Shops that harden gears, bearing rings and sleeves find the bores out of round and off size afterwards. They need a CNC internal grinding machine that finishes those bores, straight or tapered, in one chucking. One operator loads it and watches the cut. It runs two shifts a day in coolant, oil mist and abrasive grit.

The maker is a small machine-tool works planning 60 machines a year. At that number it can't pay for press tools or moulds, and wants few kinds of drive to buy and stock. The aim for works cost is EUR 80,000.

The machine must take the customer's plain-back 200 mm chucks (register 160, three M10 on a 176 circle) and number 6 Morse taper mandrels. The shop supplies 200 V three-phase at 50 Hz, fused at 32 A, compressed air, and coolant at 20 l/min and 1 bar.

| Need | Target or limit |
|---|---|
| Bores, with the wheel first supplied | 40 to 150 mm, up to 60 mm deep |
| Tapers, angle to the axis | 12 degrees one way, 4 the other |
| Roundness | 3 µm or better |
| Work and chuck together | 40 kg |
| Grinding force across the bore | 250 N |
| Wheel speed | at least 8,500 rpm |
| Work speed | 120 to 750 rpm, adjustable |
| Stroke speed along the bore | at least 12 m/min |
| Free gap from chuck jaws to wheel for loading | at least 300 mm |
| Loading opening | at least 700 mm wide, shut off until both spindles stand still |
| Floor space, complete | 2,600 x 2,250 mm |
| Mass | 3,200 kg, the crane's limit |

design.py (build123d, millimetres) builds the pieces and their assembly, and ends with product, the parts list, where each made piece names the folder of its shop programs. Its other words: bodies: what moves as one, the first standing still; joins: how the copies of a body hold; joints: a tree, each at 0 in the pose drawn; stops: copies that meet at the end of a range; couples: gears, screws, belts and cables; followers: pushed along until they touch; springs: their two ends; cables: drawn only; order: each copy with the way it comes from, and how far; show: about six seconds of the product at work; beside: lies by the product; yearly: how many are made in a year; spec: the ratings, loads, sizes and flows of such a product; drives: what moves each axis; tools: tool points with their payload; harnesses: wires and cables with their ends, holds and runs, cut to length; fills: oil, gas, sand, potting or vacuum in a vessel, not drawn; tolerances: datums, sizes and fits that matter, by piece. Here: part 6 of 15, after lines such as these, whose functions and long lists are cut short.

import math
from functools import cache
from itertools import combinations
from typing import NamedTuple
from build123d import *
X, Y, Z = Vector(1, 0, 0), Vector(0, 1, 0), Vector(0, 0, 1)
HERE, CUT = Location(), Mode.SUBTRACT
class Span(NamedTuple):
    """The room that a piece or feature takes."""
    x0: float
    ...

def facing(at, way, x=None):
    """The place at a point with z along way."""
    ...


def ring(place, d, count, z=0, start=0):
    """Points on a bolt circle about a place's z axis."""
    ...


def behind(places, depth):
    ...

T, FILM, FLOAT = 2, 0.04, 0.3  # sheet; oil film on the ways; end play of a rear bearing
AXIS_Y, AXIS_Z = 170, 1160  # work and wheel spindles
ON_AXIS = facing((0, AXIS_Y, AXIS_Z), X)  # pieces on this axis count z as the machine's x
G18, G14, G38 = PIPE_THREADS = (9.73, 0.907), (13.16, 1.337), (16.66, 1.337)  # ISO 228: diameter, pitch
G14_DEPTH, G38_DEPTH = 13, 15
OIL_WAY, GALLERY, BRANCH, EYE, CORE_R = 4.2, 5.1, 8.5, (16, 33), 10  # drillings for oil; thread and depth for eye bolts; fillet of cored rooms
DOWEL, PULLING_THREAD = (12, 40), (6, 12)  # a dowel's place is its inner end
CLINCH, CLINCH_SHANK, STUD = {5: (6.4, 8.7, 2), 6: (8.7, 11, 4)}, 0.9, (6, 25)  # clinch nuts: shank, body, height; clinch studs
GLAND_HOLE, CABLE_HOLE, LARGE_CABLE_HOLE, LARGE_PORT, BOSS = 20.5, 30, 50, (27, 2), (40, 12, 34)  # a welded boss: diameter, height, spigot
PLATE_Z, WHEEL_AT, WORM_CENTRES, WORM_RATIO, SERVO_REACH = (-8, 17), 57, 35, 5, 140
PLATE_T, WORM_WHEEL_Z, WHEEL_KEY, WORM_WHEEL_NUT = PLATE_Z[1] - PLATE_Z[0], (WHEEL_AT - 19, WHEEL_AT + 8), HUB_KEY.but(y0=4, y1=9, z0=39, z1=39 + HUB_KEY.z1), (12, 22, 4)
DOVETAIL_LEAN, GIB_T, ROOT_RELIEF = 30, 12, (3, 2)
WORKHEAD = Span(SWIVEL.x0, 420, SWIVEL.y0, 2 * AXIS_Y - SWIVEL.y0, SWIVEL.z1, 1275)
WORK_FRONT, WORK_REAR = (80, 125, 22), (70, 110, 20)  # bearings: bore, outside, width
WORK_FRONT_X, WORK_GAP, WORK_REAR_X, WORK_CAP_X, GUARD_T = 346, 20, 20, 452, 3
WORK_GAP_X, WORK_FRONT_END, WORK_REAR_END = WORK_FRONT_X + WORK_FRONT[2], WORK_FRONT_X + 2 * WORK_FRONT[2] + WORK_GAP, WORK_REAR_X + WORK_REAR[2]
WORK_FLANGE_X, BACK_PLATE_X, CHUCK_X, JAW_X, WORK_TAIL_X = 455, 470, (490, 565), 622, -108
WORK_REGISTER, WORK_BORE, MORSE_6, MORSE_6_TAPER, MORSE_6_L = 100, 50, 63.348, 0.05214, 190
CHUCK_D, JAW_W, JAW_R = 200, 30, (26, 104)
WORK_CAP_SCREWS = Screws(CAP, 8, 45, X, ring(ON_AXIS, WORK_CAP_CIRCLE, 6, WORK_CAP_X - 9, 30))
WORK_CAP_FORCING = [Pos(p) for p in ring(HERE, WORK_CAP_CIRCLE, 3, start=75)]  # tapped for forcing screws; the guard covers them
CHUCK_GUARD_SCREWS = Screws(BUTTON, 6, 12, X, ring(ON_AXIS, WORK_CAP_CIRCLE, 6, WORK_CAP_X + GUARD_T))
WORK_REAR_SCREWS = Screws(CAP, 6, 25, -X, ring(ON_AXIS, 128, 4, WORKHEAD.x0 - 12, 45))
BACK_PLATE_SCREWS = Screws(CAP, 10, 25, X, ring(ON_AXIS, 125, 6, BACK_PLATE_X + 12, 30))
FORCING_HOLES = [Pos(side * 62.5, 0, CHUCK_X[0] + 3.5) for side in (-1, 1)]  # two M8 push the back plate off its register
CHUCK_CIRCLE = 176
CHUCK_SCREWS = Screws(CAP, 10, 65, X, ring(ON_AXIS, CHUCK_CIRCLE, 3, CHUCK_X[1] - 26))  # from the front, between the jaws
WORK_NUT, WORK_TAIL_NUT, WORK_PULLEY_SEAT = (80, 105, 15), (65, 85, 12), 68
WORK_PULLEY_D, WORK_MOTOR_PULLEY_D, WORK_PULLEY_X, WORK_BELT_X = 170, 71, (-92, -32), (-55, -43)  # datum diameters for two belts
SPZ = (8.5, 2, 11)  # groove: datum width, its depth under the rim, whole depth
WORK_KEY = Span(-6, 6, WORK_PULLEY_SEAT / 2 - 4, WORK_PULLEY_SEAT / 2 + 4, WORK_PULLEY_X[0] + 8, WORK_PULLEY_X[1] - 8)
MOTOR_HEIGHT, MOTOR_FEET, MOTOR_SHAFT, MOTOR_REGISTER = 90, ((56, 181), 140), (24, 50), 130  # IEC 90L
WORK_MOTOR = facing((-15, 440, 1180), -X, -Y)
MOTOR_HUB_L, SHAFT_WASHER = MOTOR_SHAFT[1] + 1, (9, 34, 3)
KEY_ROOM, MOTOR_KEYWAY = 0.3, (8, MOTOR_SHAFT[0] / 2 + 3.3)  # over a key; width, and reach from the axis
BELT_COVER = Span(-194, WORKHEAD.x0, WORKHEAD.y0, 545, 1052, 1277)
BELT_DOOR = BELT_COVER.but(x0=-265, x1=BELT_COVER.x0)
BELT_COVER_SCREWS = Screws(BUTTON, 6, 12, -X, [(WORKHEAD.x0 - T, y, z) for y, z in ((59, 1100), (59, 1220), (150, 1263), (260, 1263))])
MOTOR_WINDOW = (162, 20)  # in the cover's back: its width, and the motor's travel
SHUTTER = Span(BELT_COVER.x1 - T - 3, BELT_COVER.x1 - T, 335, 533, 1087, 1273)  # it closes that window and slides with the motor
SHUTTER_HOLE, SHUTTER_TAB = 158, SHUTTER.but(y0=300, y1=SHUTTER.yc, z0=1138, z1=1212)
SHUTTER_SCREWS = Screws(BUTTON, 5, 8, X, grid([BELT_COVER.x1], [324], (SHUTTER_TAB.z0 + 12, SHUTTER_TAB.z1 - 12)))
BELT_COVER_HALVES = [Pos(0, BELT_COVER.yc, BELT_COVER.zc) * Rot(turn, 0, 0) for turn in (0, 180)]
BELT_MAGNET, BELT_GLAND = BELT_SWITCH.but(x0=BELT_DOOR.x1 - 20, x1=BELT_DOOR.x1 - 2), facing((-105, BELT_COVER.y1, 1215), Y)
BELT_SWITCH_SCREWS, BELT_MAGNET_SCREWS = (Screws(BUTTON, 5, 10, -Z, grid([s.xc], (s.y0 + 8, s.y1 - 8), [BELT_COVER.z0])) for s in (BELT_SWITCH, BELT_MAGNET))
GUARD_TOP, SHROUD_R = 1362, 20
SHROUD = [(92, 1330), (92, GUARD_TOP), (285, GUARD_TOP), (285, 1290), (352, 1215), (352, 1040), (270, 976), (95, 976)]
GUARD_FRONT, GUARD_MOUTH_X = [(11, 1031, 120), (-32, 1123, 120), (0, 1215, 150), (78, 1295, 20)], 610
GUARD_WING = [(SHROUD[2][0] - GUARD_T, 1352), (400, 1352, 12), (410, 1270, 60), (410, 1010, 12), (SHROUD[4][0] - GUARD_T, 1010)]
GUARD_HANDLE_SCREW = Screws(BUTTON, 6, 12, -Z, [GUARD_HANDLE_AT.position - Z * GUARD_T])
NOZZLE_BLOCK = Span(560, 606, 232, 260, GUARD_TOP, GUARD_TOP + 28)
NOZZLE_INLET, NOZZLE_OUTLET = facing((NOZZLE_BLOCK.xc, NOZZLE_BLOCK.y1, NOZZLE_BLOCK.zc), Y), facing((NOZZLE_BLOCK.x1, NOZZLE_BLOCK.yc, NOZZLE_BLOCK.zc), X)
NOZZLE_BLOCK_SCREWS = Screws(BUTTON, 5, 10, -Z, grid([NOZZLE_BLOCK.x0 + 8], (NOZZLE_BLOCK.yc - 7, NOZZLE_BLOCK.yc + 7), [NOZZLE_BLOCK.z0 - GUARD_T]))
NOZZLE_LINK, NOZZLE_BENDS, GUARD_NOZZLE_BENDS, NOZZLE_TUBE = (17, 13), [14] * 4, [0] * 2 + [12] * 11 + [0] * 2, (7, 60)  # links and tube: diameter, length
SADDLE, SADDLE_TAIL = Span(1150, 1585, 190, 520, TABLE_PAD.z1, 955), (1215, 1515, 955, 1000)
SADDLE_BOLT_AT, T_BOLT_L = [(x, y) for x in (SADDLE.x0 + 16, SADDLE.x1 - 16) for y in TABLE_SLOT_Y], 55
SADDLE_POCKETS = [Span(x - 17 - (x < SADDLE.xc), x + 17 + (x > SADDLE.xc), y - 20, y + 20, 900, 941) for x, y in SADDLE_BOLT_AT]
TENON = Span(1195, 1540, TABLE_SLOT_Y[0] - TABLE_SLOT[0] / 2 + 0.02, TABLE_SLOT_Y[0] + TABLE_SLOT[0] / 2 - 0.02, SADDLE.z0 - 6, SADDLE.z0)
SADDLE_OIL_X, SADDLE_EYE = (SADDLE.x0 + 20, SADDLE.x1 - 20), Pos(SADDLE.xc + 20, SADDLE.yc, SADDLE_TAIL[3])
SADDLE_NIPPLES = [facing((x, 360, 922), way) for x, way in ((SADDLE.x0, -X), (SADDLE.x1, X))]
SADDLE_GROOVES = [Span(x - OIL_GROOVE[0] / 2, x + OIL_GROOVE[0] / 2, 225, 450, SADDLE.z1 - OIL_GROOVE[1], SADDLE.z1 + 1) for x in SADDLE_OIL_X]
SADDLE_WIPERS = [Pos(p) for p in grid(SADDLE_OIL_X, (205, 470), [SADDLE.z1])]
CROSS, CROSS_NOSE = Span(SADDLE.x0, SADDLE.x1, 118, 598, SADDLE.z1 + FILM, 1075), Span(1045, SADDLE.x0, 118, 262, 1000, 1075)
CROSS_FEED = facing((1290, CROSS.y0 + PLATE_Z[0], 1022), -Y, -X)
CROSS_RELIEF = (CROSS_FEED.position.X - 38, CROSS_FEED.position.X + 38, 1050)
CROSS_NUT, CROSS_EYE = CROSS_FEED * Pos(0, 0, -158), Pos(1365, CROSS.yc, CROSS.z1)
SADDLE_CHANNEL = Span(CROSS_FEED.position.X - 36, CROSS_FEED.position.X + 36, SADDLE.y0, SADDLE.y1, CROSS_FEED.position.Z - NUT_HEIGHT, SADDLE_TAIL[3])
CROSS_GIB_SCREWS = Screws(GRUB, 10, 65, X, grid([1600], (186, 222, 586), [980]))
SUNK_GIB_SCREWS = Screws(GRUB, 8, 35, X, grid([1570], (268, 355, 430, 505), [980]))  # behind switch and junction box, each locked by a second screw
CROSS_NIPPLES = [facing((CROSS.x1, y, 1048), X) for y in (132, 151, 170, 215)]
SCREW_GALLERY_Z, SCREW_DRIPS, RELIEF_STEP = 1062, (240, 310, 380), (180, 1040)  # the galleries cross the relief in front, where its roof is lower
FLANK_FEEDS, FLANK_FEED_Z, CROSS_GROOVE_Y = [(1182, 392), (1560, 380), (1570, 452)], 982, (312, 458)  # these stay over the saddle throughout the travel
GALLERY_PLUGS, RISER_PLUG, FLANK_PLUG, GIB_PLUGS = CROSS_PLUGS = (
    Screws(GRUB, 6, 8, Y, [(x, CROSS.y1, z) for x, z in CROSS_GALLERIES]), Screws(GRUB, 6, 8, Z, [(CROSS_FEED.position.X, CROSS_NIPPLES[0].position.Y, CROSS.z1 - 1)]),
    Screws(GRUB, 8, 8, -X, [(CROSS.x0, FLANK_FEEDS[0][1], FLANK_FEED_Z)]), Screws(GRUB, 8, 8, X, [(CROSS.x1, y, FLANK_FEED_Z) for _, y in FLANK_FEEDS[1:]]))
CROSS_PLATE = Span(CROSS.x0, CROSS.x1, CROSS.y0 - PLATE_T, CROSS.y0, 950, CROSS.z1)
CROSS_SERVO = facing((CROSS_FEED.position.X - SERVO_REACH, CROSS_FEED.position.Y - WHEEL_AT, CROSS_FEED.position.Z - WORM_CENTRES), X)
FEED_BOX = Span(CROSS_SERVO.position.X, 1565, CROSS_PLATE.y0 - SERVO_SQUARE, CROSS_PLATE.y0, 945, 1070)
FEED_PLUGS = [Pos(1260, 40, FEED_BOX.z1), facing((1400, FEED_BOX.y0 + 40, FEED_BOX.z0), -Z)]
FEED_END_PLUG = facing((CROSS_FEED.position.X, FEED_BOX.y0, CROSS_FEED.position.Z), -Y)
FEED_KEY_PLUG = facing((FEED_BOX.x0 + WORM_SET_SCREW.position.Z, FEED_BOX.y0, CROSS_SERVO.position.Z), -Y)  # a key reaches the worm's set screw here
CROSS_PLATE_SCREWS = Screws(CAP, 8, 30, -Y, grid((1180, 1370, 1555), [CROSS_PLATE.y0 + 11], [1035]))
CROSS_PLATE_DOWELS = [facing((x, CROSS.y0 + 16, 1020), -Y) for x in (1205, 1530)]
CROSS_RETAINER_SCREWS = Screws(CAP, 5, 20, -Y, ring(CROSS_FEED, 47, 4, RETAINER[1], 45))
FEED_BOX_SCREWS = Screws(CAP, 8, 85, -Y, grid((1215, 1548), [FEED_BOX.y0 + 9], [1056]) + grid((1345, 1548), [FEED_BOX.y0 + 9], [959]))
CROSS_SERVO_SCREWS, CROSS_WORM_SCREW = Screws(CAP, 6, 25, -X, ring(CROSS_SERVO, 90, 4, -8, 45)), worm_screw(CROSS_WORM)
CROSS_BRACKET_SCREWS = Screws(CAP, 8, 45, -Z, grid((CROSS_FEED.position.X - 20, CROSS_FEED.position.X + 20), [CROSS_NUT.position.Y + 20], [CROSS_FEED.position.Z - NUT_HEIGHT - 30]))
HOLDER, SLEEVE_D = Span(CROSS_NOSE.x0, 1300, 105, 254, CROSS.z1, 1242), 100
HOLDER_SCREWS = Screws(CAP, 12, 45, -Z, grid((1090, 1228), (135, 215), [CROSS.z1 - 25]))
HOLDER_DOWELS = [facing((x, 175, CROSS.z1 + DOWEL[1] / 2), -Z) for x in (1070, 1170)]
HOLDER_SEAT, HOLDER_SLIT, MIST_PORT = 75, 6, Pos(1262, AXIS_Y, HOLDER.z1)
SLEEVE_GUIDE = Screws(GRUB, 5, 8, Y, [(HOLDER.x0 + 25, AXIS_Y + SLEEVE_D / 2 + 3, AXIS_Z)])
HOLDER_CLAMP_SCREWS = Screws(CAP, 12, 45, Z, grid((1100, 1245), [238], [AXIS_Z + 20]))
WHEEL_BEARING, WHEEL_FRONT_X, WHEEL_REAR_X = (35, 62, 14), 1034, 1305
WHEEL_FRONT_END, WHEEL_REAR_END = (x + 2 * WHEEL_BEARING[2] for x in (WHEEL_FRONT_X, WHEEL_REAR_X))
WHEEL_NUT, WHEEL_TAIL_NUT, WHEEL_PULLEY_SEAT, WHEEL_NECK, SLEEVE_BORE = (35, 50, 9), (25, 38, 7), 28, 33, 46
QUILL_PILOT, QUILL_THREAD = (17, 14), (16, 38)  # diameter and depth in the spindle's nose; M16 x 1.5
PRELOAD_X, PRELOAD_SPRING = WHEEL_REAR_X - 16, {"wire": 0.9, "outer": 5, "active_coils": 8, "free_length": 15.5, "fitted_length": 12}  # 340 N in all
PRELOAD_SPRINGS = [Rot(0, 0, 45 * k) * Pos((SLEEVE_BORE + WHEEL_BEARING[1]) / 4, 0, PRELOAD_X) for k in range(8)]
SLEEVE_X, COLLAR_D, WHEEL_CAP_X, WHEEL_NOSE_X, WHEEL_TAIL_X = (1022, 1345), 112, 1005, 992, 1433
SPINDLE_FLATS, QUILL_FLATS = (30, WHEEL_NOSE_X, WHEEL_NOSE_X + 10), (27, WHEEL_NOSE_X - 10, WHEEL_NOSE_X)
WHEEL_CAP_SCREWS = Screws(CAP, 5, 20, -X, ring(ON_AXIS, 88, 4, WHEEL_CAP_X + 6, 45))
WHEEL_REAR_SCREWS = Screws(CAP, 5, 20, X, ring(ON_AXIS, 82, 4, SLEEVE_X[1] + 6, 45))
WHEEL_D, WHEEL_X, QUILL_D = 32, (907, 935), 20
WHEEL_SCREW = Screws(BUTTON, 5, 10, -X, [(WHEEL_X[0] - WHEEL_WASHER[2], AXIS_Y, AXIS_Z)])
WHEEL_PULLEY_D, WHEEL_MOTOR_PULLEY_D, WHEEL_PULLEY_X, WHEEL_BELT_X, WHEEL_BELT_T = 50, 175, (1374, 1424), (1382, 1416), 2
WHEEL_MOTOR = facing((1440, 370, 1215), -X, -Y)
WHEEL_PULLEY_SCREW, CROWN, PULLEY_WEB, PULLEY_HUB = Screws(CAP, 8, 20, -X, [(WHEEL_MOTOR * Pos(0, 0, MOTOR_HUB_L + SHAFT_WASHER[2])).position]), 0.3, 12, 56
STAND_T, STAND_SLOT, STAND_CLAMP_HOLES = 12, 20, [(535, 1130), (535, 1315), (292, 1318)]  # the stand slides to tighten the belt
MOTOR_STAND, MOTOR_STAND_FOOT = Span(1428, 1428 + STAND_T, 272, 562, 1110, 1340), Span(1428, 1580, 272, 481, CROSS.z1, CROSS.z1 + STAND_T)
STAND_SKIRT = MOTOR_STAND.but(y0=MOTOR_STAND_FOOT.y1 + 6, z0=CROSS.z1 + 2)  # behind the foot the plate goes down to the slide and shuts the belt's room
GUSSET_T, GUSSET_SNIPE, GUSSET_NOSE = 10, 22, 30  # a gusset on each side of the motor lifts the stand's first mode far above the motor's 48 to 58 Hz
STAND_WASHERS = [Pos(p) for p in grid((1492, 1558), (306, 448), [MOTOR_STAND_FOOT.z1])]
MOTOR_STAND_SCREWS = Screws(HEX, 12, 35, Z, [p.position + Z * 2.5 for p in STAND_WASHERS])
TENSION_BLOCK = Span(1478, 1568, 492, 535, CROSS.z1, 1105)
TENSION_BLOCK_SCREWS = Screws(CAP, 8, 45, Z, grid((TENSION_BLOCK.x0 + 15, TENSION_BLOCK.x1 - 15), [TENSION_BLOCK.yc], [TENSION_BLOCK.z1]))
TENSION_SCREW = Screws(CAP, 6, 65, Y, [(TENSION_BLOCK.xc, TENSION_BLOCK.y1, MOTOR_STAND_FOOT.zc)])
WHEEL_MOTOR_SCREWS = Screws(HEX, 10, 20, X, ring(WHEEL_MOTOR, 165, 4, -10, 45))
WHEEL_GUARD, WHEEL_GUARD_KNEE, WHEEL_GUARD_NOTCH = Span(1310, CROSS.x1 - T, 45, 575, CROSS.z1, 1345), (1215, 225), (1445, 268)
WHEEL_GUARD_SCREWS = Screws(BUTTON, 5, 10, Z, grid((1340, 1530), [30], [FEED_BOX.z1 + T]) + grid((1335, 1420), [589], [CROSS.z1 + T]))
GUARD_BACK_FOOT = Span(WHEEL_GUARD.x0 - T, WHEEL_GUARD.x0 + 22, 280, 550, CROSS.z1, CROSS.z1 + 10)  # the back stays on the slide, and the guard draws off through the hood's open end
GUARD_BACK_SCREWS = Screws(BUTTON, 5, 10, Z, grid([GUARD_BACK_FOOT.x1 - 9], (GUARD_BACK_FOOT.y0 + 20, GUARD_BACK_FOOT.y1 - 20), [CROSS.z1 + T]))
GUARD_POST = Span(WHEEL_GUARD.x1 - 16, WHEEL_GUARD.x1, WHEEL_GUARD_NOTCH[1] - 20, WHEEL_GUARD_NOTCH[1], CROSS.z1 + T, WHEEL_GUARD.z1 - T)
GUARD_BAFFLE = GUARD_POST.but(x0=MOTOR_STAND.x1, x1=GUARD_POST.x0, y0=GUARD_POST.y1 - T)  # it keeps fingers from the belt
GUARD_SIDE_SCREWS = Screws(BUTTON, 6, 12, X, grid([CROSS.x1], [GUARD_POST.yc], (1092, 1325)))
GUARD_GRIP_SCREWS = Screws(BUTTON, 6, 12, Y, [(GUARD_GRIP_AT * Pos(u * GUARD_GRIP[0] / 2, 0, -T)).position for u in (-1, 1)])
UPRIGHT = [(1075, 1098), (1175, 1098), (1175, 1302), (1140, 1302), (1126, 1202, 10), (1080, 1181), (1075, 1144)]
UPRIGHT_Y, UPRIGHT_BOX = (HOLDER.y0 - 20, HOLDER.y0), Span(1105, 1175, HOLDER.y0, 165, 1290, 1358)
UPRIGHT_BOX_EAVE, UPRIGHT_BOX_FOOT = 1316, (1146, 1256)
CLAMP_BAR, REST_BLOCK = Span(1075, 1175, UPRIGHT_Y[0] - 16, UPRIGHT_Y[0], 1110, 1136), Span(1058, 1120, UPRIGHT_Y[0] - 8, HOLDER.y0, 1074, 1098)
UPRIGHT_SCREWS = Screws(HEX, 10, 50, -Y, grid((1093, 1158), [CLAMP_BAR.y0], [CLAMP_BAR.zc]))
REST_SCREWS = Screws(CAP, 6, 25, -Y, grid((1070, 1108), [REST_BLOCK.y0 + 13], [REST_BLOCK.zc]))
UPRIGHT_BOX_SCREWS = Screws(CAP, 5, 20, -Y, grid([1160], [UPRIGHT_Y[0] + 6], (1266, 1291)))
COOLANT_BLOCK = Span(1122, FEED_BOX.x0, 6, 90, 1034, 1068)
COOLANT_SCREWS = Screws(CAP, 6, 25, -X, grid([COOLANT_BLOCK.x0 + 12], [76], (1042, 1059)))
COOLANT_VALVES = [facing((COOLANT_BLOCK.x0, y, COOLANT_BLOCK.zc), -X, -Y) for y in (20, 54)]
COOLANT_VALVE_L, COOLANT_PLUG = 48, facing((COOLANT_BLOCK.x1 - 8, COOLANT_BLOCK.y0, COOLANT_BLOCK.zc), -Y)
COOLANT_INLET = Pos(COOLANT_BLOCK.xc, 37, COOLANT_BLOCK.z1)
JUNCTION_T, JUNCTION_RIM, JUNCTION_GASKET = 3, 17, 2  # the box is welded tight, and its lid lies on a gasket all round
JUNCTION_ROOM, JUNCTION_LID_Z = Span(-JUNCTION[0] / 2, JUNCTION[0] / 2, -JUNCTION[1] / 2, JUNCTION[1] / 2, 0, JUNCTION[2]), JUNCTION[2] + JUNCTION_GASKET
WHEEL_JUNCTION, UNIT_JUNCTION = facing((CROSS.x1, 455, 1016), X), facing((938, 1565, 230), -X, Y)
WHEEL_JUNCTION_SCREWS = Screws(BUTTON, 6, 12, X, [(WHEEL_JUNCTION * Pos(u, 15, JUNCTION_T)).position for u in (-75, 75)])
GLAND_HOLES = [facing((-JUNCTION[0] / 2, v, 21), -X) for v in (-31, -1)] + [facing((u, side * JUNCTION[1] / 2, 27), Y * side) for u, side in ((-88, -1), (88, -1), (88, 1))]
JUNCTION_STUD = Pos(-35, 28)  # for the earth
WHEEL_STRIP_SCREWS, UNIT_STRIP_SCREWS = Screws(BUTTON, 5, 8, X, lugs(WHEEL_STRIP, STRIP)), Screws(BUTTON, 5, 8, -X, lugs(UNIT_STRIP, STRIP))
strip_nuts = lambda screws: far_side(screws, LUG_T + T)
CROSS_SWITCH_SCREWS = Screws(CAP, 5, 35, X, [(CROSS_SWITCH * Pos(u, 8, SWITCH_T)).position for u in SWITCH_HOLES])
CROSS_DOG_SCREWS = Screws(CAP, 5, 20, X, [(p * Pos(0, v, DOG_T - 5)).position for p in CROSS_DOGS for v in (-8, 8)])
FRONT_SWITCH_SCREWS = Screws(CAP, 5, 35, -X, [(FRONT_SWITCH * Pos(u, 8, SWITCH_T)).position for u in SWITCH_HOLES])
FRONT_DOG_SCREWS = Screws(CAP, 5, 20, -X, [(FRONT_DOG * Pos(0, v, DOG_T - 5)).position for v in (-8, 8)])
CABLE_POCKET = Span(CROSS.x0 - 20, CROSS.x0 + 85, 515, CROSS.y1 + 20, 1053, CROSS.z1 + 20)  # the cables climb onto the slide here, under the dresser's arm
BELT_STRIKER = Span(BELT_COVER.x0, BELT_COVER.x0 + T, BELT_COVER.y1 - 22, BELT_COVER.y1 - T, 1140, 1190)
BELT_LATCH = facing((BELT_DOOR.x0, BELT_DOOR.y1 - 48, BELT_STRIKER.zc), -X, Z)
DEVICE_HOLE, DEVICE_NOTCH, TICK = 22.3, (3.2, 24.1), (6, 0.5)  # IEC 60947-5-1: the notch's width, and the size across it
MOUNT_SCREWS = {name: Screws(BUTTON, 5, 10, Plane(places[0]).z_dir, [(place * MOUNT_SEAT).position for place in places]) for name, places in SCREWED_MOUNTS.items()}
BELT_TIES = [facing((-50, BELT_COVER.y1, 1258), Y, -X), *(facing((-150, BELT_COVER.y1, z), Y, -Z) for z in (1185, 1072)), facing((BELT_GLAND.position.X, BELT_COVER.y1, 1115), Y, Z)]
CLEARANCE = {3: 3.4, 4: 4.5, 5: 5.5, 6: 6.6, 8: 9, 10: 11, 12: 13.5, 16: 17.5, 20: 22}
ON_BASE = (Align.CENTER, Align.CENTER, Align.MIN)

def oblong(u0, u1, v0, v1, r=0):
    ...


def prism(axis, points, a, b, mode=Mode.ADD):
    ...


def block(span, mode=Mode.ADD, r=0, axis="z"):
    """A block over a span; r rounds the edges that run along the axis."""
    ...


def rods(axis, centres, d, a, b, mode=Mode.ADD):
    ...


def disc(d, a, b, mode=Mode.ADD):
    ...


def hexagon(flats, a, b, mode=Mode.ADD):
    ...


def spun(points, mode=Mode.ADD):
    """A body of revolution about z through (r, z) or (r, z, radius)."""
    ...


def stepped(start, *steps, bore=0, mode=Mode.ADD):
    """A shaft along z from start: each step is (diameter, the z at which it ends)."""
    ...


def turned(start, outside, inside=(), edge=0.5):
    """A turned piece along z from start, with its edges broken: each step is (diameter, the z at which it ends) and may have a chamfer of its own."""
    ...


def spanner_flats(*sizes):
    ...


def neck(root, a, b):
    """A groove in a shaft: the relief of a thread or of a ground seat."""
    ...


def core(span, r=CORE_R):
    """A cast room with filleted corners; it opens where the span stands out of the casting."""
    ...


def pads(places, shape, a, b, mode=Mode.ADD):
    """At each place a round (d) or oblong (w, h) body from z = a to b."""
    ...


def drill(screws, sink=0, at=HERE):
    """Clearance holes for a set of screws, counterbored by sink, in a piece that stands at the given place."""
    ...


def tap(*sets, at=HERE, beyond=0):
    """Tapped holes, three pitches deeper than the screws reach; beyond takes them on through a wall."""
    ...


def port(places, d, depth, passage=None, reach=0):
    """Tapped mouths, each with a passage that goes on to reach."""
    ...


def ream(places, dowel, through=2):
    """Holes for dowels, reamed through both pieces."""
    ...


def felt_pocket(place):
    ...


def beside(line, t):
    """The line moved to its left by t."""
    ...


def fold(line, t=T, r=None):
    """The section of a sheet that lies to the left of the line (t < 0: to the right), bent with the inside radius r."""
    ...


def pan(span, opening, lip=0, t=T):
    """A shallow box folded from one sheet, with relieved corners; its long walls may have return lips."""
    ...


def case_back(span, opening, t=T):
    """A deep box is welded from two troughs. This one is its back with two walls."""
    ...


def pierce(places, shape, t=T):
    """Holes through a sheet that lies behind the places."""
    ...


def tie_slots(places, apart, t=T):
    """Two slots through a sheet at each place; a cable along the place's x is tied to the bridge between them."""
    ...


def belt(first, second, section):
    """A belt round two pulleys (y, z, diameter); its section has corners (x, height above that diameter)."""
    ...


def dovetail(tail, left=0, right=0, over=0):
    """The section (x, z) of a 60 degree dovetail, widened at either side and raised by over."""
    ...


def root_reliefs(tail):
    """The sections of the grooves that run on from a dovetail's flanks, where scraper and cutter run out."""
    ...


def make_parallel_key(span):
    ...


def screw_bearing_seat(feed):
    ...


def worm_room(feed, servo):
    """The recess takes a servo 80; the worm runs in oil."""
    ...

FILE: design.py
def make_work_spindle():
    nose, tail_seat, thread_x = BACK_PLATE_X + 8, WORK_PULLEY_X[0] + 2, WORK_FRONT_X - 22
    with BuildPart() as part:
        turned(WORK_TAIL_X, [(WORK_TAIL_NUT[0], tail_seat, 1.4), (WORK_PULLEY_SEAT - 0.02, WORK_PULLEY_X[1] + 2), (WORK_REAR[0], WORK_REAR_END), (77, thread_x), (WORK_FRONT[0], WORK_FRONT_END, 1.4),
                             (92, WORK_FLANGE_X), (145, BACK_PLATE_X), (WORK_REGISTER - 0.02, nose)], [(WORK_BORE, nose, 0)])
        neck(WORK_TAIL_NUT[0] - 3, tail_seat - 4, tail_seat)
        neck(WORK_NUT[0] - 3, WORK_FRONT_X - 3, WORK_FRONT_X + 1)
        for d, x in ((WORK_REAR[0], WORK_REAR_END), (WORK_FRONT[0], WORK_FRONT_END)):
            neck(d - 0.6, x - 2, x)
        spun([(0, nose), (MORSE_6 / 2, nose), ((MORSE_6 - MORSE_6_TAPER * MORSE_6_L) / 2, nose - MORSE_6_L), (0, nose - MORSE_6_L)], CUT)  # Morse 6 socket
        add(make_parallel_key(WORK_KEY), mode=CUT)
        tap(BACK_PLATE_SCREWS, at=ON_AXIS)
    return part.part


def labyrinth(bore, xs, width, rim, angle=-90):
    """Grooves in a cap's bore; the first drains downward."""
    for x in xs:
        disc(bore + 2 * width, x - width / 2, x + width / 2, CUT)
    pads([Rot(0, 0, angle) * facing((0, 0, xs[0]), X)], width - 0.5, 0, rim / 2, CUT)


def make_work_cap():
    with BuildPart() as part:
        turned(WORK_FRONT_END, [(WORK_FRONT[1] - 0.05, WORKHEAD.x1 + 0.2), (195, WORK_CAP_X, 1)], [(112, WORKHEAD.x1 - 4), (92.6, WORK_CAP_X)])
        labyrinth(92.6, (443, 434, 425), 5, 195, -105)
        drill(WORK_CAP_SCREWS, 10, ON_AXIS)
        tap(CHUCK_GUARD_SCREWS, at=ON_AXIS)
        pads(WORK_CAP_FORCING, 8, WORKHEAD.x1, WORK_CAP_X, CUT)
    return part.part


def make_work_rear_cap():
    with BuildPart() as part:
        turned(WORKHEAD.x0 - 12, [(144, WORKHEAD.x0 - 0.2, 1), (WORK_REAR[1] - 0.05, WORK_REAR_X)], [(82.6, WORK_REAR_X - 4), (100, WORK_REAR_X)])
        labyrinth(82.6, (3, 10), 4, 144)
        drill(WORK_REAR_SCREWS, at=ON_AXIS)
    return part.part


def make_work_spacer():
    with BuildPart() as part:
        turned(WORK_PULLEY_X[1], [(82, WORK_REAR_X)], [(WORK_REAR[0] + 0.1, WORK_REAR_X)])
    return part.part


def make_inner_spacer():
    """Ground to length together with the outer one, which sets the front pair's preload."""
    with BuildPart() as part:
        turned(WORK_GAP_X, [(92, WORK_GAP_X + WORK_GAP)], [(WORK_FRONT[0] + 0.1, WORK_GAP_X + WORK_GAP)])
    return part.part


def make_outer_spacer():
    """Its groove and holes lead the grease between the bearings."""
    middle = WORK_GAP_X + WORK_GAP / 2
    with BuildPart() as part:
        turned(WORK_GAP_X, [(WORK_FRONT[1] - 0.1, WORK_GAP_X + WORK_GAP)], [(111, WORK_GAP_X + WORK_GAP)])
        neck(WORK_FRONT[1] - 4, middle - 3, middle + 3)
        pads([Rot(0, 0, 120 * k) * facing((50, 0, middle), X) for k in range(3)], OIL_WAY, 0, 15, CUT)
    return part.part


def vee_grooves(datum, zs):
    """SPZ."""
    width, under, depth = SPZ
    rim, lean = datum / 2 + under, math.tan(math.radians(19 if datum > 80 else 17))
    for z in zs:
        spun([(r, z + side * (width / 2 + (r - datum / 2) * lean)) for r, side in ((rim, -1), (rim, 1), (rim - depth, 1), (rim - depth, -1))], CUT)


def keyway(width, reach, a, b):
    block((-width / 2, width / 2, 0, reach, a, b), CUT)


def make_work_pulley():
    start, end = WORK_PULLEY_X
    with BuildPart() as part:
        turned(start, [(96, WORK_BELT_X[0] - 11), (WORK_PULLEY_D + 2 * SPZ[1], end)], [(WORK_PULLEY_SEAT, end)], 1)
        vee_grooves(WORK_PULLEY_D, WORK_BELT_X)
        keyway(WORK_KEY.x1 - WORK_KEY.x0, WORK_KEY.y1 + KEY_ROOM, start, end)
    return part.part


def make_work_motor_pulley():
    grooves = [WORK_MOTOR.position.X - x for x in WORK_BELT_X]
    with BuildPart() as part:
        turned(0, [(45, min(grooves) - 10), (WORK_MOTOR_PULLEY_D + 2 * SPZ[1], MOTOR_HUB_L)], [(MOTOR_SHAFT[0], MOTOR_HUB_L, 0.5)], 1)
        vee_grooves(WORK_MOTOR_PULLEY_D, grooves)
        keyway(*MOTOR_KEYWAY, 0, MOTOR_HUB_L)
    return part.part


@cache
def make_work_belt():
    """SPZ, about the middle of its groove."""
    with BuildPart() as part:
        belt((AXIS_Y, AXIS_Z, WORK_PULLEY_D), (*tuple(WORK_MOTOR.position)[1:], WORK_MOTOR_PULLEY_D), [(-4.95, 2), (-2.3, -6), (2.3, -6), (4.95, 2)])
    return part.part


def make_back_plate():
    """Register and holes of a plain chuck 200, DIN 6350: three tapped for front mounting, three clear for a chuck with threads of its own."""
    face = CHUCK_X[0] + 3.5
    with BuildPart() as part:
        turned(BACK_PLATE_X, [(CHUCK_D - 2, CHUCK_X[0]), (159.98, face)], [(WORK_REGISTER, BACK_PLATE_X + 9), (66, face)])
        drill(BACK_PLATE_SCREWS, 14, ON_AXIS)
        tap(CHUCK_SCREWS, at=ON_AXIS)
        pads([Pos(p) for p in ring(HERE, CHUCK_CIRCLE, 3, start=60)], CLEARANCE[CHUCK_SCREWS.d], BACK_PLATE_X, CHUCK_X[0], CUT)
        port(FORCING_HOLES, 8, face - BACK_PLATE_X)
    return part.part


def make_chuck():
    with BuildPart() as part:
        spun([(30, CHUCK_X[0]), (CHUCK_D / 2, CHUCK_X[0]), (CHUCK_D / 2, CHUCK_X[1], 2), (30, CHUCK_X[1])])
        disc(160, CHUCK_X[0], CHUCK_X[0] + 4, CUT)
        for k in range(3):
            way = Rot(0, 0, 180 + 120 * k)
            pads([way * Pos(sum(JAW_R) / 2 + 1, 0)], (JAW_R[1] - JAW_R[0] - 2, JAW_W), CHUCK_X[1] - 16, CHUCK_X[1] + 6)
            pads([way * Pos(sum(JAW_R) / 2 - 3, 0)], (JAW_R[1] - JAW_R[0] - 6, JAW_W), CHUCK_X[1] + 6, JAW_X)
            pads([way * Pos(r, 0) for r in (50, 78)], 15, JAW_X - 10, JAW_X, CUT)
            pads([way * Rot(0, 0, 35) * facing((CHUCK_D / 2, 0, CHUCK_X[0] + 32), X)], (12, 12), -14, 1, CUT)
        drill(CHUCK_SCREWS, 27, ON_AXIS)
    return part.part


def make_guard_back():
    with BuildPart() as part:
        prism("x", [*fold(SHROUD, -GUARD_T, SHROUD_R)[:len(SHROUD)], *GUARD_FRONT], WORK_CAP_X, WORK_CAP_X + GUARD_T)
        pads([ON_AXIS], 150, WORK_CAP_X, WORK_CAP_X + GUARD_T, CUT)
        drill(CHUCK_GUARD_SCREWS)
    return part.part


def make_guard_shroud():
    with BuildPart() as part:
        prism("x", fold(SHROUD, -GUARD_T, SHROUD_R), WORK_CAP_X + GUARD_T, GUARD_MOUTH_X)
        drill(GUARD_HANDLE_SCREW)
        drill(NOZZLE_BLOCK_SCREWS)
    return part.part


def make_nozzle_block():
    b = NOZZLE_BLOCK
    with BuildPart() as part:
        block(b, r=2)
        port([NOZZLE_OUTLET], G14[0], G14_DEPTH, BRANCH, b.x1 - b.xc + 2)
        port([NOZZLE_INLET], G18[0], 9, OIL_WAY, b.y1 - b.yc)
        tap(NOZZLE_BLOCK_SCREWS)
    return part.part


def make_guard_wing():
    with BuildPart() as part:
        prism("x", [*GUARD_WING, *fold(SHROUD, -GUARD_T, SHROUD_R)[-5:-3]], GUARD_MOUTH_X, GUARD_MOUTH_X + T)
    return part.part


def make_guard_handle():
    with BuildPart() as part:
        spun([(0, 0), (8, 0), (8, 46, 3), (0, 46)])
        rods("x", [(0, 36)], 10, 0, 14)
        rods("x", [(0, 36)], 19, 14, 86)
        disc(6, 0, 13, CUT)
    return part.part


@cache
def make_belt_cover(lower=False):
    """One of two halves, about the cover's middle; the lower one carries the door's switch."""
    c = BELT_COVER
    w, h = c.y1 - c.yc, c.z1 - c.zc
    with BuildPart() as part:
        prism("x", fold([(w - T, h), (-w, h), (-w, -h)]), c.x0, c.x1)
        if lower:
            drill(BELT_SWITCH_SCREWS, at=BELT_COVER_HALVES[1])
            pierce([BELT_COVER_HALVES[1].inverse() * BELT_GLAND], GLAND_HOLE)
            tie_slots([BELT_COVER_HALVES[1].inverse() * place for place in BELT_TIES], 10)
    return part.part


def make_coded_block(span, screws):
    """A coded safety switch, or its magnet."""
    with BuildPart() as part:
        block(span, r=3)
        tap(screws)
    return part.part


def make_belt_cover_flange():
    """The cover's back, with a window each for the spindle and the motor."""
    c, (d, travel), (_, y, z) = BELT_COVER, MOTOR_WINDOW, WORK_MOTOR.position
    back = Span(c.x1 - T, c.x1, c.y0 + T, c.y1 - T, c.z0 + T, c.z1 - T)
    with BuildPart() as part:
        block(back, r=T, axis="x")
        block(back.but(y0=back.y0 + 24, y1=WORKHEAD.y1 - 10, z0=back.z0 + 12, z1=back.z1 - 22), CUT, r=8, axis="x")
        block(back.but(y0=y - (d + travel) / 2, y1=y + (d + travel) / 2, z0=z - d / 2, z1=z + d / 2), CUT, r=d / 2 - 1, axis="x")
        with BuildSketch(Plane.YZ.offset(back.x0)) as slots:
            with Locations(*[tuple(p.position)[1:] for p in SHUTTER_SCREWS.places]):
                SlotCenterToCenter(travel, CLEARANCE[SHUTTER_SCREWS.d])
        extrude(slots.sketch, T, mode=CUT)
        drill(BELT_COVER_SCREWS)
    return part.part


def make_belt_cover_shutter():
    s = SHUTTER
    with BuildPart() as part:
        block(s, r=s.z1 - s.zc - 1, axis="x")
        block(SHUTTER_TAB, r=6, axis="x")
        rods("x", [tuple(WORK_MOTOR.position)[1:]], SHUTTER_HOLE, s.x0, s.x1, CUT)
        tap(SHUTTER_SCREWS)
    return part.part


def make_belt_striker():
    with BuildPart() as part:
        block(BELT_STRIKER)
    return part.part


def make_belt_door():
    with BuildPart() as part:
        pan(BELT_DOOR, "+x")
        pierce([BELT_LATCH], DEVICE_HOLE)
        drill(BELT_MAGNET_SCREWS)
    return part.part


# ================================================================ wheelhead
def saddle_casting():
    with BuildPart() as saddle:
        block(SADDLE)
        block(TENON)
        prism("y", dovetail(SADDLE_TAIL), SADDLE.y0, SADDLE.y1)
        block(SADDLE_CHANNEL, CUT)
        core((1345, 1520, SADDLE.y0 + 60, SADDLE.y1 - 60, SADDLE.z0 - 20, SADDLE.z1 - 10), 15)
    return saddle.part


def make_saddle():
    with BuildPart() as saddle:
        add(saddle_casting())
        for relief in root_reliefs(SADDLE_TAIL):
            prism("y", relief, SADDLE.y0, SADDLE.y1, CUT)
        for pocket in SADDLE_POCKETS:
            block(pocket, CUT, r=8, axis="x")
        rods("z", SADDLE_BOLT_AT, CLEARANCE[12], SADDLE.z0, SADDLE_POCKETS[0].z0, CUT)
        for groove in SADDLE_GROOVES:
            block(groove, CUT, r=2)
        for place in SADDLE_WIPERS:
            felt_pocket(place)
        port(SADDLE_NIPPLES, 6, 10, GALLERY, 24)
        rods("z", [(x, SADDLE_NIPPLES[0].position.Y) for x in SADDLE_OIL_X], OIL_WAY, SADDLE_NIPPLES[0].position.Z, SADDLE.z1, CUT)
        port([SADDLE_EYE], *EYE)
        drill(CROSS_BRACKET_SCREWS, 60)
        tap(CROSS_DOG_SCREWS, FRONT_DOG_SCREWS)
    return saddle.part


def cross_slide_casting():
    with BuildPart() as slide:
        block(CROSS)
        block(CROSS_NOSE)
        prism("y", dovetail(SADDLE_TAIL, FILM, GIB_T + 2 * FILM, 1), CROSS.y0, CROSS.y1, CUT)
        for y, z in ((CROSS.y0, RELIEF_STEP[1]), (RELIEF_STEP[0], CROSS_RELIEF[2])):
            block(CROSS.but(x0=CROSS_RELIEF[0], x1=CROSS_RELIEF[1], y0=y, z1=z), CUT, r=6, axis="y")
        block(CABLE_POCKET, CUT, r=15)
        core((1345, 1500, CROSS.y0 + 45, CROSS.y1 - 25, SADDLE_TAIL[3] - 20, CROSS.z1 - 40), 15)
    return slide.part


def make_cross_slide():
    level = CROSS_NIPPLES[0].position.Z
    with BuildPart() as slide:
        add(cross_slide_casting())
        pads(CROSS_GIB_SCREWS.places, CROSS_GIB_SCREWS.d, -CROSS_GIB_SCREWS.length, 0, CUT)
        pads(SUNK_GIB_SCREWS.places, SUNK_GIB_SCREWS.d, -SUNK_GIB_SCREWS.length, 20, CUT)
        for nipple, plug in zip(CROSS_NIPPLES, GALLERY_PLUGS.places):
            port([nipple], 6, 10, GALLERY, CROSS.x1 - plug.position.X + 3)
            port([plug], GALLERY_PLUGS.d, 11, GALLERY, CROSS.y1 - nipple.position.Y + 3)
        port(behind(RISER_PLUG.places, -1), RISER_PLUG.d, 10, GALLERY, CROSS.z1 - level + 3)
        rods("z", [(CROSS_FEED.position.X, y) for y in SCREW_DRIPS], OIL_WAY, CROSS_RELIEF[2], SCREW_GALLERY_Z, CUT)
        rods("z", FLANK_FEEDS, OIL_WAY, CROSS.z0, level, CUT)
        port(FLANK_PLUG.places + GIB_PLUGS.places, GIB_PLUGS.d, 11, OIL_WAY, 54)
        port([CROSS_EYE], *EYE)
        drill(HOLDER_SCREWS, 60)
        ream(HOLDER_DOWELS, DOWEL, CROSS.z1 - CROSS.z0)
        ream(CROSS_PLATE_DOWELS, DOWEL)
        pads(strip_nuts(WHEEL_STRIP_SCREWS), 11, 0, 4, CUT)
        tap(CROSS_PLATE_SCREWS, MOTOR_STAND_SCREWS, TENSION_BLOCK_SCREWS, WHEEL_GUARD_SCREWS, WHEEL_JUNCTION_SCREWS, CROSS_SWITCH_SCREWS, FRONT_SWITCH_SCREWS, GUARD_BACK_SCREWS)
        tap(MOUNT_SCREWS["Flank"], MOUNT_SCREWS["Ledge"], MOUNT_SCREWS["Corner"])
    return slide.part


def make_cross_plate():
    with BuildPart() as part:
        block(CROSS_PLATE, r=2, axis="y")
        screw_bearing_seat(CROSS_FEED)
        drill(CROSS_PLATE_SCREWS, 12)
        ream(CROSS_PLATE_DOWELS, DOWEL, PLATE_T)
        tap(FEED_BOX_SCREWS, CROSS_RETAINER_SCREWS)
    return part.part


def feed_box_casting():
    b = FEED_BOX
    with BuildPart() as part:
        prism("x", [(b.y0, b.z0, 5), (b.y1, b.z0), (b.y1, b.z1), (b.y0, b.z1, 5)], b.x0, b.x1)
        core((CROSS_FEED.position.X + 48, b.x1 - 32, b.y0 + 14, b.y1 + 20, b.z0 + 24, b.z1 - 22), 6)  # oil room
    return part.part


def make_feed_box():
    with BuildPart() as part:
        add(feed_box_casting())
        worm_room(CROSS_FEED, CROSS_SERVO)
        pads([CROSS_SERVO], 18, 0, SERVO_REACH + 50, CUT)
        port(FEED_PLUGS[:1], LARGE_PORT[0], 15, 18, 50)
        port(FEED_PLUGS[1:], LARGE_PORT[0], 25)
        port([FEED_END_PLUG], 27, 22)
        port([FEED_KEY_PLUG], G18[0], 11, BRANCH, 30)
        drill(FEED_BOX_SCREWS, 10)
        tap(CROSS_SERVO_SCREWS, WHEEL_GUARD_SCREWS, COOLANT_SCREWS)
    return part.part


def spindle_holder_casting():
    h = HOLDER
    with BuildPart() as part:
        prism("x", [(h.y0, h.z0), (h.y1, h.z0), (h.y1, h.z1 - 14, 4), (h.y1 - 40, h.z1, 10), (h.y0 + 30, h.z1, 10), (h.y0, h.z1 - 30, 10)], h.x0, h.x1)
        prism("y", [(h.x0, h.z1 - 22), (h.x0 + 18, h.z1), (h.x0, h.z1)], h.y0, h.y1, CUT)
        pads([ON_AXIS], SLEEVE_D - 8, h.x0, h.x1, CUT)
        pads([ON_AXIS], SLEEVE_D + 4, h.x0 + HOLDER_SEAT, h.x1 - HOLDER_SEAT, CUT)
    return part.part


def make_spindle_holder():
    h, clamps = HOLDER, HOLDER_CLAMP_SCREWS
    with BuildPart() as part:
        add(spindle_holder_casting())
        pads([ON_AXIS], SLEEVE_D, h.x0, h.x1, CUT)
        block(h.but(y0=AXIS_Y, z0=AXIS_Z - HOLDER_SLIT / 2, z1=AXIS_Z + HOLDER_SLIT / 2), CUT)
        port([MIST_PORT], G18[0], 12, OIL_WAY, h.z1 - AXIS_Z)
        ream(HOLDER_DOWELS, DOWEL)
        tap(HOLDER_SCREWS, clamps, UPRIGHT_SCREWS, REST_SCREWS)
        pads(clamps.places, CLEARANCE[clamps.d], AXIS_Z - clamps.places[0].position.Z, 0, CUT)
        pads(clamps.places, 20, 0, 70, CUT)
    return part.part

def make_spindle_sleeve():
    """Oil mist enters between the bearings and leaves through both pairs."""
    start, end = SLEEVE_X
    with BuildPart() as part:
        turned(start, [(COLLAR_D, HOLDER.x0, 1), (SLEEVE_D - 0.02, end, 1)], [(WHEEL_BEARING[1], WHEEL_FRONT_END), (SLEEVE_BORE, PRELOAD_X, 0), (WHEEL_BEARING[1], end)])
        neck(SLEEVE_D - 0.8, HOLDER.x0, HOLDER.x0 + 3)
        rods("y", [(0, MIST_PORT.position.X)], 6.5, 0, SLEEVE_D, CUT)
        tap(WHEEL_CAP_SCREWS, WHEEL_REAR_SCREWS, SLEEVE_GUIDE, at=ON_AXIS)
    return part.part


def make_preload_ring():
    """Its springs press the rear pair's outer rings away from the front pair."""
    with BuildPart() as part:
        turned(PRELOAD_X + FLOAT, [(WHEEL_BEARING[1] - 0.06, WHEEL_REAR_X)], [(SLEEVE_BORE, WHEEL_REAR_X)], 0.3)
        pads(PRELOAD_SPRINGS, PRELOAD_SPRING["outer"] + 0.5, 0, PRELOAD_SPRING["fitted_length"], CUT)
    return part.part


def make_wheel_spindle():
    seat, nut, tail = WHEEL_BEARING[0], WHEEL_NUT[2] + 2, WHEEL_PULLEY_X[1] - 1
    with BuildPart() as part:
        turned(WHEEL_NOSE_X, [(WHEEL_NECK, WHEEL_FRONT_X - nut), (seat, WHEEL_FRONT_END), (42, WHEEL_REAR_X), (seat, WHEEL_REAR_END + nut), (WHEEL_NECK, WHEEL_PULLEY_X[0]),
                              (WHEEL_PULLEY_SEAT + 0.02, tail), (WHEEL_TAIL_NUT[0], WHEEL_TAIL_X, 1)])
        for d, x in ((seat, WHEEL_FRONT_X - 2), (seat, WHEEL_REAR_END - 1), (WHEEL_TAIL_NUT[0], tail)):
            neck(d - 2.2, x, x + 3)
        for d, x in ((seat, WHEEL_FRONT_END - 2), (seat, WHEEL_REAR_X), (WHEEL_PULLEY_SEAT, WHEEL_PULLEY_X[0])):
            neck(d - 0.6, x, x + 2)
        stepped(WHEEL_NOSE_X, *((d, WHEEL_NOSE_X + depth) for d, depth in (QUILL_PILOT, QUILL_THREAD)), mode=CUT)
        spanner_flats(*SPINDLE_FLATS)
    return part.part


def make_wheel_cap():
    bore, spigot, face = WHEEL_NECK + 0.4, WHEEL_BEARING[1] - 0.06, SLEEVE_X[0] - 0.2
    with BuildPart() as part:
        spun([(bore / 2, WHEEL_CAP_X), (COLLAR_D / 2, WHEEL_CAP_X, 3), (COLLAR_D / 2, face), (spigot / 2, face), (spigot / 2, WHEEL_FRONT_X - 0.5), (spigot / 2 - 0.5, WHEEL_FRONT_X),
              (27, WHEEL_FRONT_X), (27, SLEEVE_X[0] - 2), (bore / 2, SLEEVE_X[0] - 2)])
        labyrinth(bore, (WHEEL_CAP_X + 10.5, WHEEL_CAP_X + 4.5), 4, COLLAR_D)
        drill(WHEEL_CAP_SCREWS, 7, ON_AXIS)
    return part.part


def make_wheel_rear_cap():
    bore, face = WHEEL_NECK + 0.4, SLEEVE_X[1]
    with BuildPart() as part:
        turned(WHEEL_REAR_END + 1, [(WHEEL_BEARING[1] - 0.06, face), (SLEEVE_D - 2, face + 12, 1)], [(54, face), (bore, face + 12)])
        labyrinth(bore, [face + 6], 4, SLEEVE_D)
        drill(WHEEL_REAR_SCREWS, 7, ON_AXIS)
    return part.part


def crowned(d, a, b):
    """The rim of a pulley for a flat belt: (r, z) from a to b."""
    return [(d / 2 - CROWN, a), (d / 2, a + 0.3 * (b - a)), (d / 2, b - 0.3 * (b - a)), (d / 2 - CROWN, b)]


def make_wheel_pulley():
    start, end = WHEEL_PULLEY_X
    r = WHEEL_PULLEY_SEAT / 2
    with BuildPart() as part:
        spun([(r, start + 1), (r + 0.5, start), *crowned(WHEEL_PULLEY_D, start, end), (r, end)])
    return part.part


def make_wheel_motor_pulley():
    """A cup that opens away from the motor."""
    start, end = (WHEEL_MOTOR.position.X - x for x in WHEEL_PULLEY_X[::-1])
    r, hub, rim = MOTOR_SHAFT[0] / 2, PULLEY_HUB / 2, WHEEL_MOTOR_PULLEY_D / 2 - 9
    with BuildPart() as part:
        spun([(r, 0), (hub, 0), (hub, start), *crowned(WHEEL_MOTOR_PULLEY_D, start, end), (rim, end), (rim, start + PULLEY_WEB), (hub, start + PULLEY_WEB), (hub, MOTOR_HUB_L), (r, MOTOR_HUB_L)])
        keyway(*MOTOR_KEYWAY, 0, MOTOR_HUB_L)
    return part.part


def make_quill():
    pilot = WHEEL_NOSE_X + QUILL_PILOT[1] - 2
    with BuildPart() as part:
        turned(WHEEL_X[0] + 1, [(7.97, WHEEL_X[1], 0.3), (QUILL_D, WHEEL_NOSE_X - 10, 0.3), (30, WHEEL_NOSE_X), (QUILL_PILOT[0] - 0.01, pilot), (QUILL_THREAD[0], WHEEL_NOSE_X + 32, 1)])
        neck(QUILL_THREAD[0] - 2.2, pilot, pilot + 3)
        spanner_flats(*QUILL_FLATS)
        tap(WHEEL_SCREW, at=ON_AXIS)
    return part.part


def make_wheel_belt():
    with BuildPart() as part:
        belt((AXIS_Y, AXIS_Z, WHEEL_PULLEY_D), (*tuple(WHEEL_MOTOR.position)[1:], WHEEL_MOTOR_PULLEY_D), oblong(*WHEEL_BELT_X, 0, WHEEL_BELT_T))
    return part.part


def make_motor_stand():
    """Folded from plate and stiffened by two welded gussets; it takes an IEC 90 B5 motor."""
    s, f, skirt = MOTOR_STAND, MOTOR_STAND_FOOT, STAND_SKIRT
    with BuildPart() as part:
        prism("y", fold([(f.x0, s.z0 + 20), (f.x0, f.z0), (f.x1, f.z0)], STAND_T, 21), f.y0, f.y1)
        prism("x", [(s.y0, s.z0), (skirt.y0, s.z0), (skirt.y0, skirt.z0, 3), (s.y1, skirt.z0, 3), (s.y1, s.z1, 5), (s.y0, s.z1, 5)], s.x0, s.x1)
        pads([WHEEL_MOTOR], MOTOR_REGISTER + 0.05, 0, STAND_T, CUT)
        pads(WHEEL_MOTOR_SCREWS.places, WHEEL_MOTOR_SCREWS.d, -25, 0, CUT)
        rods("x", STAND_CLAMP_HOLES, 9, s.x0, s.x1, CUT)
        with BuildSketch(Plane.XY.offset(f.z0)) as slots:
            with Locations(*[tuple(p.position)[:2] for p in STAND_WASHERS]):
                SlotCenterToCenter(STAND_SLOT, CLEARANCE[MOTOR_STAND_SCREWS.d], rotation=90)
        extrude(slots.sketch, STAND_T, mode=CUT)
        tap(TENSION_SCREW, beyond=STAND_SLOT / 2)
    return part.part


def make_gusset(span, window=None):
    """Its corner is cut away to clear the stand's bend."""
    g, nose = span, GUSSET_NOSE
    with BuildPart() as part:
        prism("y", [(g.x0 + GUSSET_SNIPE, g.z0), (g.x1, g.z0), (g.x1, g.z0 + nose), (g.x0 + nose, g.z1), (g.x0, g.z1), (g.x0, g.z0 + GUSSET_SNIPE)], g.y0, g.y1)
        if window:
            block(window, CUT, r=15, axis="y")
    return part.part


def make_tension_block():
    with BuildPart() as part:
        block(TENSION_BLOCK, r=2)
        drill(TENSION_BLOCK_SCREWS)
        drill(TENSION_SCREW)
    return part.part


def wheel_guard_line():
    g = WHEEL_GUARD
    return [(g.y0, FEED_BOX.z1), (g.y0, WHEEL_GUARD_KNEE[0]), (WHEEL_GUARD_KNEE[1], g.z1), (g.y1, g.z1), (g.y1, g.z0)]


def make_wheel_guard():
    g = WHEEL_GUARD
    with BuildPart() as part:
        prism("x", fold([(20, FEED_BOX.z1), (g.y0 + T, FEED_BOX.z1), *beside(wheel_guard_line(), -T)[1:-1], (g.y1 - T, g.z0), (CROSS.y1, g.z0)]), g.x0, g.x1)
        block((WHEEL_GUARD_NOTCH[0], g.x1, WHEEL_GUARD_NOTCH[1], CROSS.y1, g.z0, g.z1), CUT)
        drill(WHEEL_GUARD_SCREWS)
        drill(GUARD_GRIP_SCREWS)
    return part.part


def make_wheel_guard_back():
    g, f, gap = WHEEL_GUARD, GUARD_BACK_FOOT, SLEEVE_D / 2 + 2
    with BuildPart() as part:
        prism("x", [(g.y0, g.z0 + 1), *wheel_guard_line()[1:-1], (g.y1, g.z0 + 1)], g.x0 - T, g.x0)
        block((g.x0 - T, g.x0, AXIS_Y - gap, AXIS_Y + gap, g.z0 - 100, AXIS_Z + gap), CUT, r=gap - 1, axis="x")
        block(f.but(y0=f.y0 - 3, y1=f.y1 + 3), CUT)
        prism("y", fold([(f.x0, f.z1), (f.x0, f.z0), (f.x1, f.z0)]), f.y0, f.y1)
        drill(GUARD_BACK_SCREWS)
    return part.part


def make_guard_post():
    with BuildPart() as part:
        block(GUARD_POST)
        tap(GUARD_SIDE_SCREWS)
    return part.part


def make_guard_baffle():
    with BuildPart() as part:
        block(GUARD_BAFFLE)
    return part.part


def make_wheel_guard_side():
    g = WHEEL_GUARD
    with BuildPart() as part:
        prism("x", [(g.y0, GUARD_POST.z0), *wheel_guard_line()[1:3], (GUARD_POST.y1, g.z1), (GUARD_POST.y1, GUARD_POST.z0)], g.x1, g.x1 + T)
        drill(GUARD_SIDE_SCREWS)
    return part.part


def make_upright():
    with BuildPart() as part:
        prism("y", UPRIGHT, *UPRIGHT_Y)
        rods("y", [(1153, z) for z in (1216, 1241)], 9, *UPRIGHT_Y, CUT)
        drill(UPRIGHT_SCREWS)
        drill(UPRIGHT_BOX_SCREWS, 7)
    return part.part


def make_clamp_bar():
    with BuildPart() as part:
        block(CLAMP_BAR, r=2, axis="y")
        drill(UPRIGHT_SCREWS)
    return part.part


def make_rest_block():
    with BuildPart() as part:
        block(REST_BLOCK)
        drill(REST_SCREWS, 14)
    return part.part


def make_upright_box():
    b, (x, z) = UPRIGHT_BOX, UPRIGHT_BOX_FOOT
    with BuildPart() as part:
        prism("y", [(b.x0, b.z0), (x, b.z0, 11), (x, z), (b.x1, z), (b.x1, b.z1), (b.x0, b.z1)], b.y0, b.y1)
        prism("x", [(b.y0, UPRIGHT_BOX_EAVE), (b.y1, b.z1), (b.y0, b.z1)], b.x0, b.x1, CUT)
        tap(UPRIGHT_BOX_SCREWS)
    return part.part


def make_coolant_block():
    b = COOLANT_BLOCK
    with BuildPart() as part:
        block(b)
        port(COOLANT_VALVES, G14[0], G14_DEPTH, BRANCH, 21)
        port([COOLANT_INLET], G38[0], G38_DEPTH, BRANCH, b.z1 - b.zc + 6)
        port([COOLANT_PLUG], G18[0], 9, BRANCH, COOLANT_VALVES[1].position.Y - b.y0 + 6)
        drill(COOLANT_SCREWS, 12)
    return part.part


def make_ball_valve():
    with BuildPart() as part:
        disc(G14[0], -10, 0)
        hexagon(22, 0, COOLANT_VALVE_L)
        disc(25, 12, COOLANT_VALVE_L - 12)
        rods("y", [(0, 24)], 10, 0, 22)
        block((-5, 5, 19, 25, 18, 56), r=2, axis="y")
        disc(8, -10, COOLANT_VALVE_L, CUT)
        disc(G14[0], COOLANT_VALVE_L - 11, COOLANT_VALVE_L, CUT)
    return part.part


def make_nozzle():
    with BuildPart() as part:
        pads([nozzle_links(NOZZLE_BENDS)], 6, -10, 0, CUT)
    return part.part


def make_guard_nozzle():
    d, length = NOZZLE_TUBE
    with BuildPart() as part:
        mouth = nozzle_links(GUARD_NOZZLE_BENDS)
        pads([mouth], d, -2, length)
        pads([mouth], d - 2, 0, length, CUT)
    return part.part


def nozzle_links(bends):
    """A threaded stem with ball-jointed links, each bent down from the one before; gives the place of the mouth."""
    (d, length), joint = NOZZLE_LINK, Pos(0, 0, 12)
    stepped(-9, (G14[0], 0), (d, 9))
    for bend in bends:
        with Locations(joint):
            Sphere(d / 2, rotation=(0, 90, 0))
            Cone(d / 2 - 0.5, 4.5, length, align=ON_BASE)
        mouth = joint * Pos(0, 0, length)
        joint = mouth * Rot(bend, 0, 0)
    return mouth


@cache
def make_junction_box():
    with BuildPart() as part:
        case_back(JUNCTION_ROOM, "+z", JUNCTION_T)
        pierce(GLAND_HOLES[2:], GLAND_HOLE, JUNCTION_T)
        pads([JUNCTION_STUD], STUD[0], 0, JUNCTION_T, CUT)
        drill(WHEEL_JUNCTION_SCREWS, at=WHEEL_JUNCTION)
        tap(WHEEL_STRIP_SCREWS, at=WHEEL_JUNCTION)
    return part.part
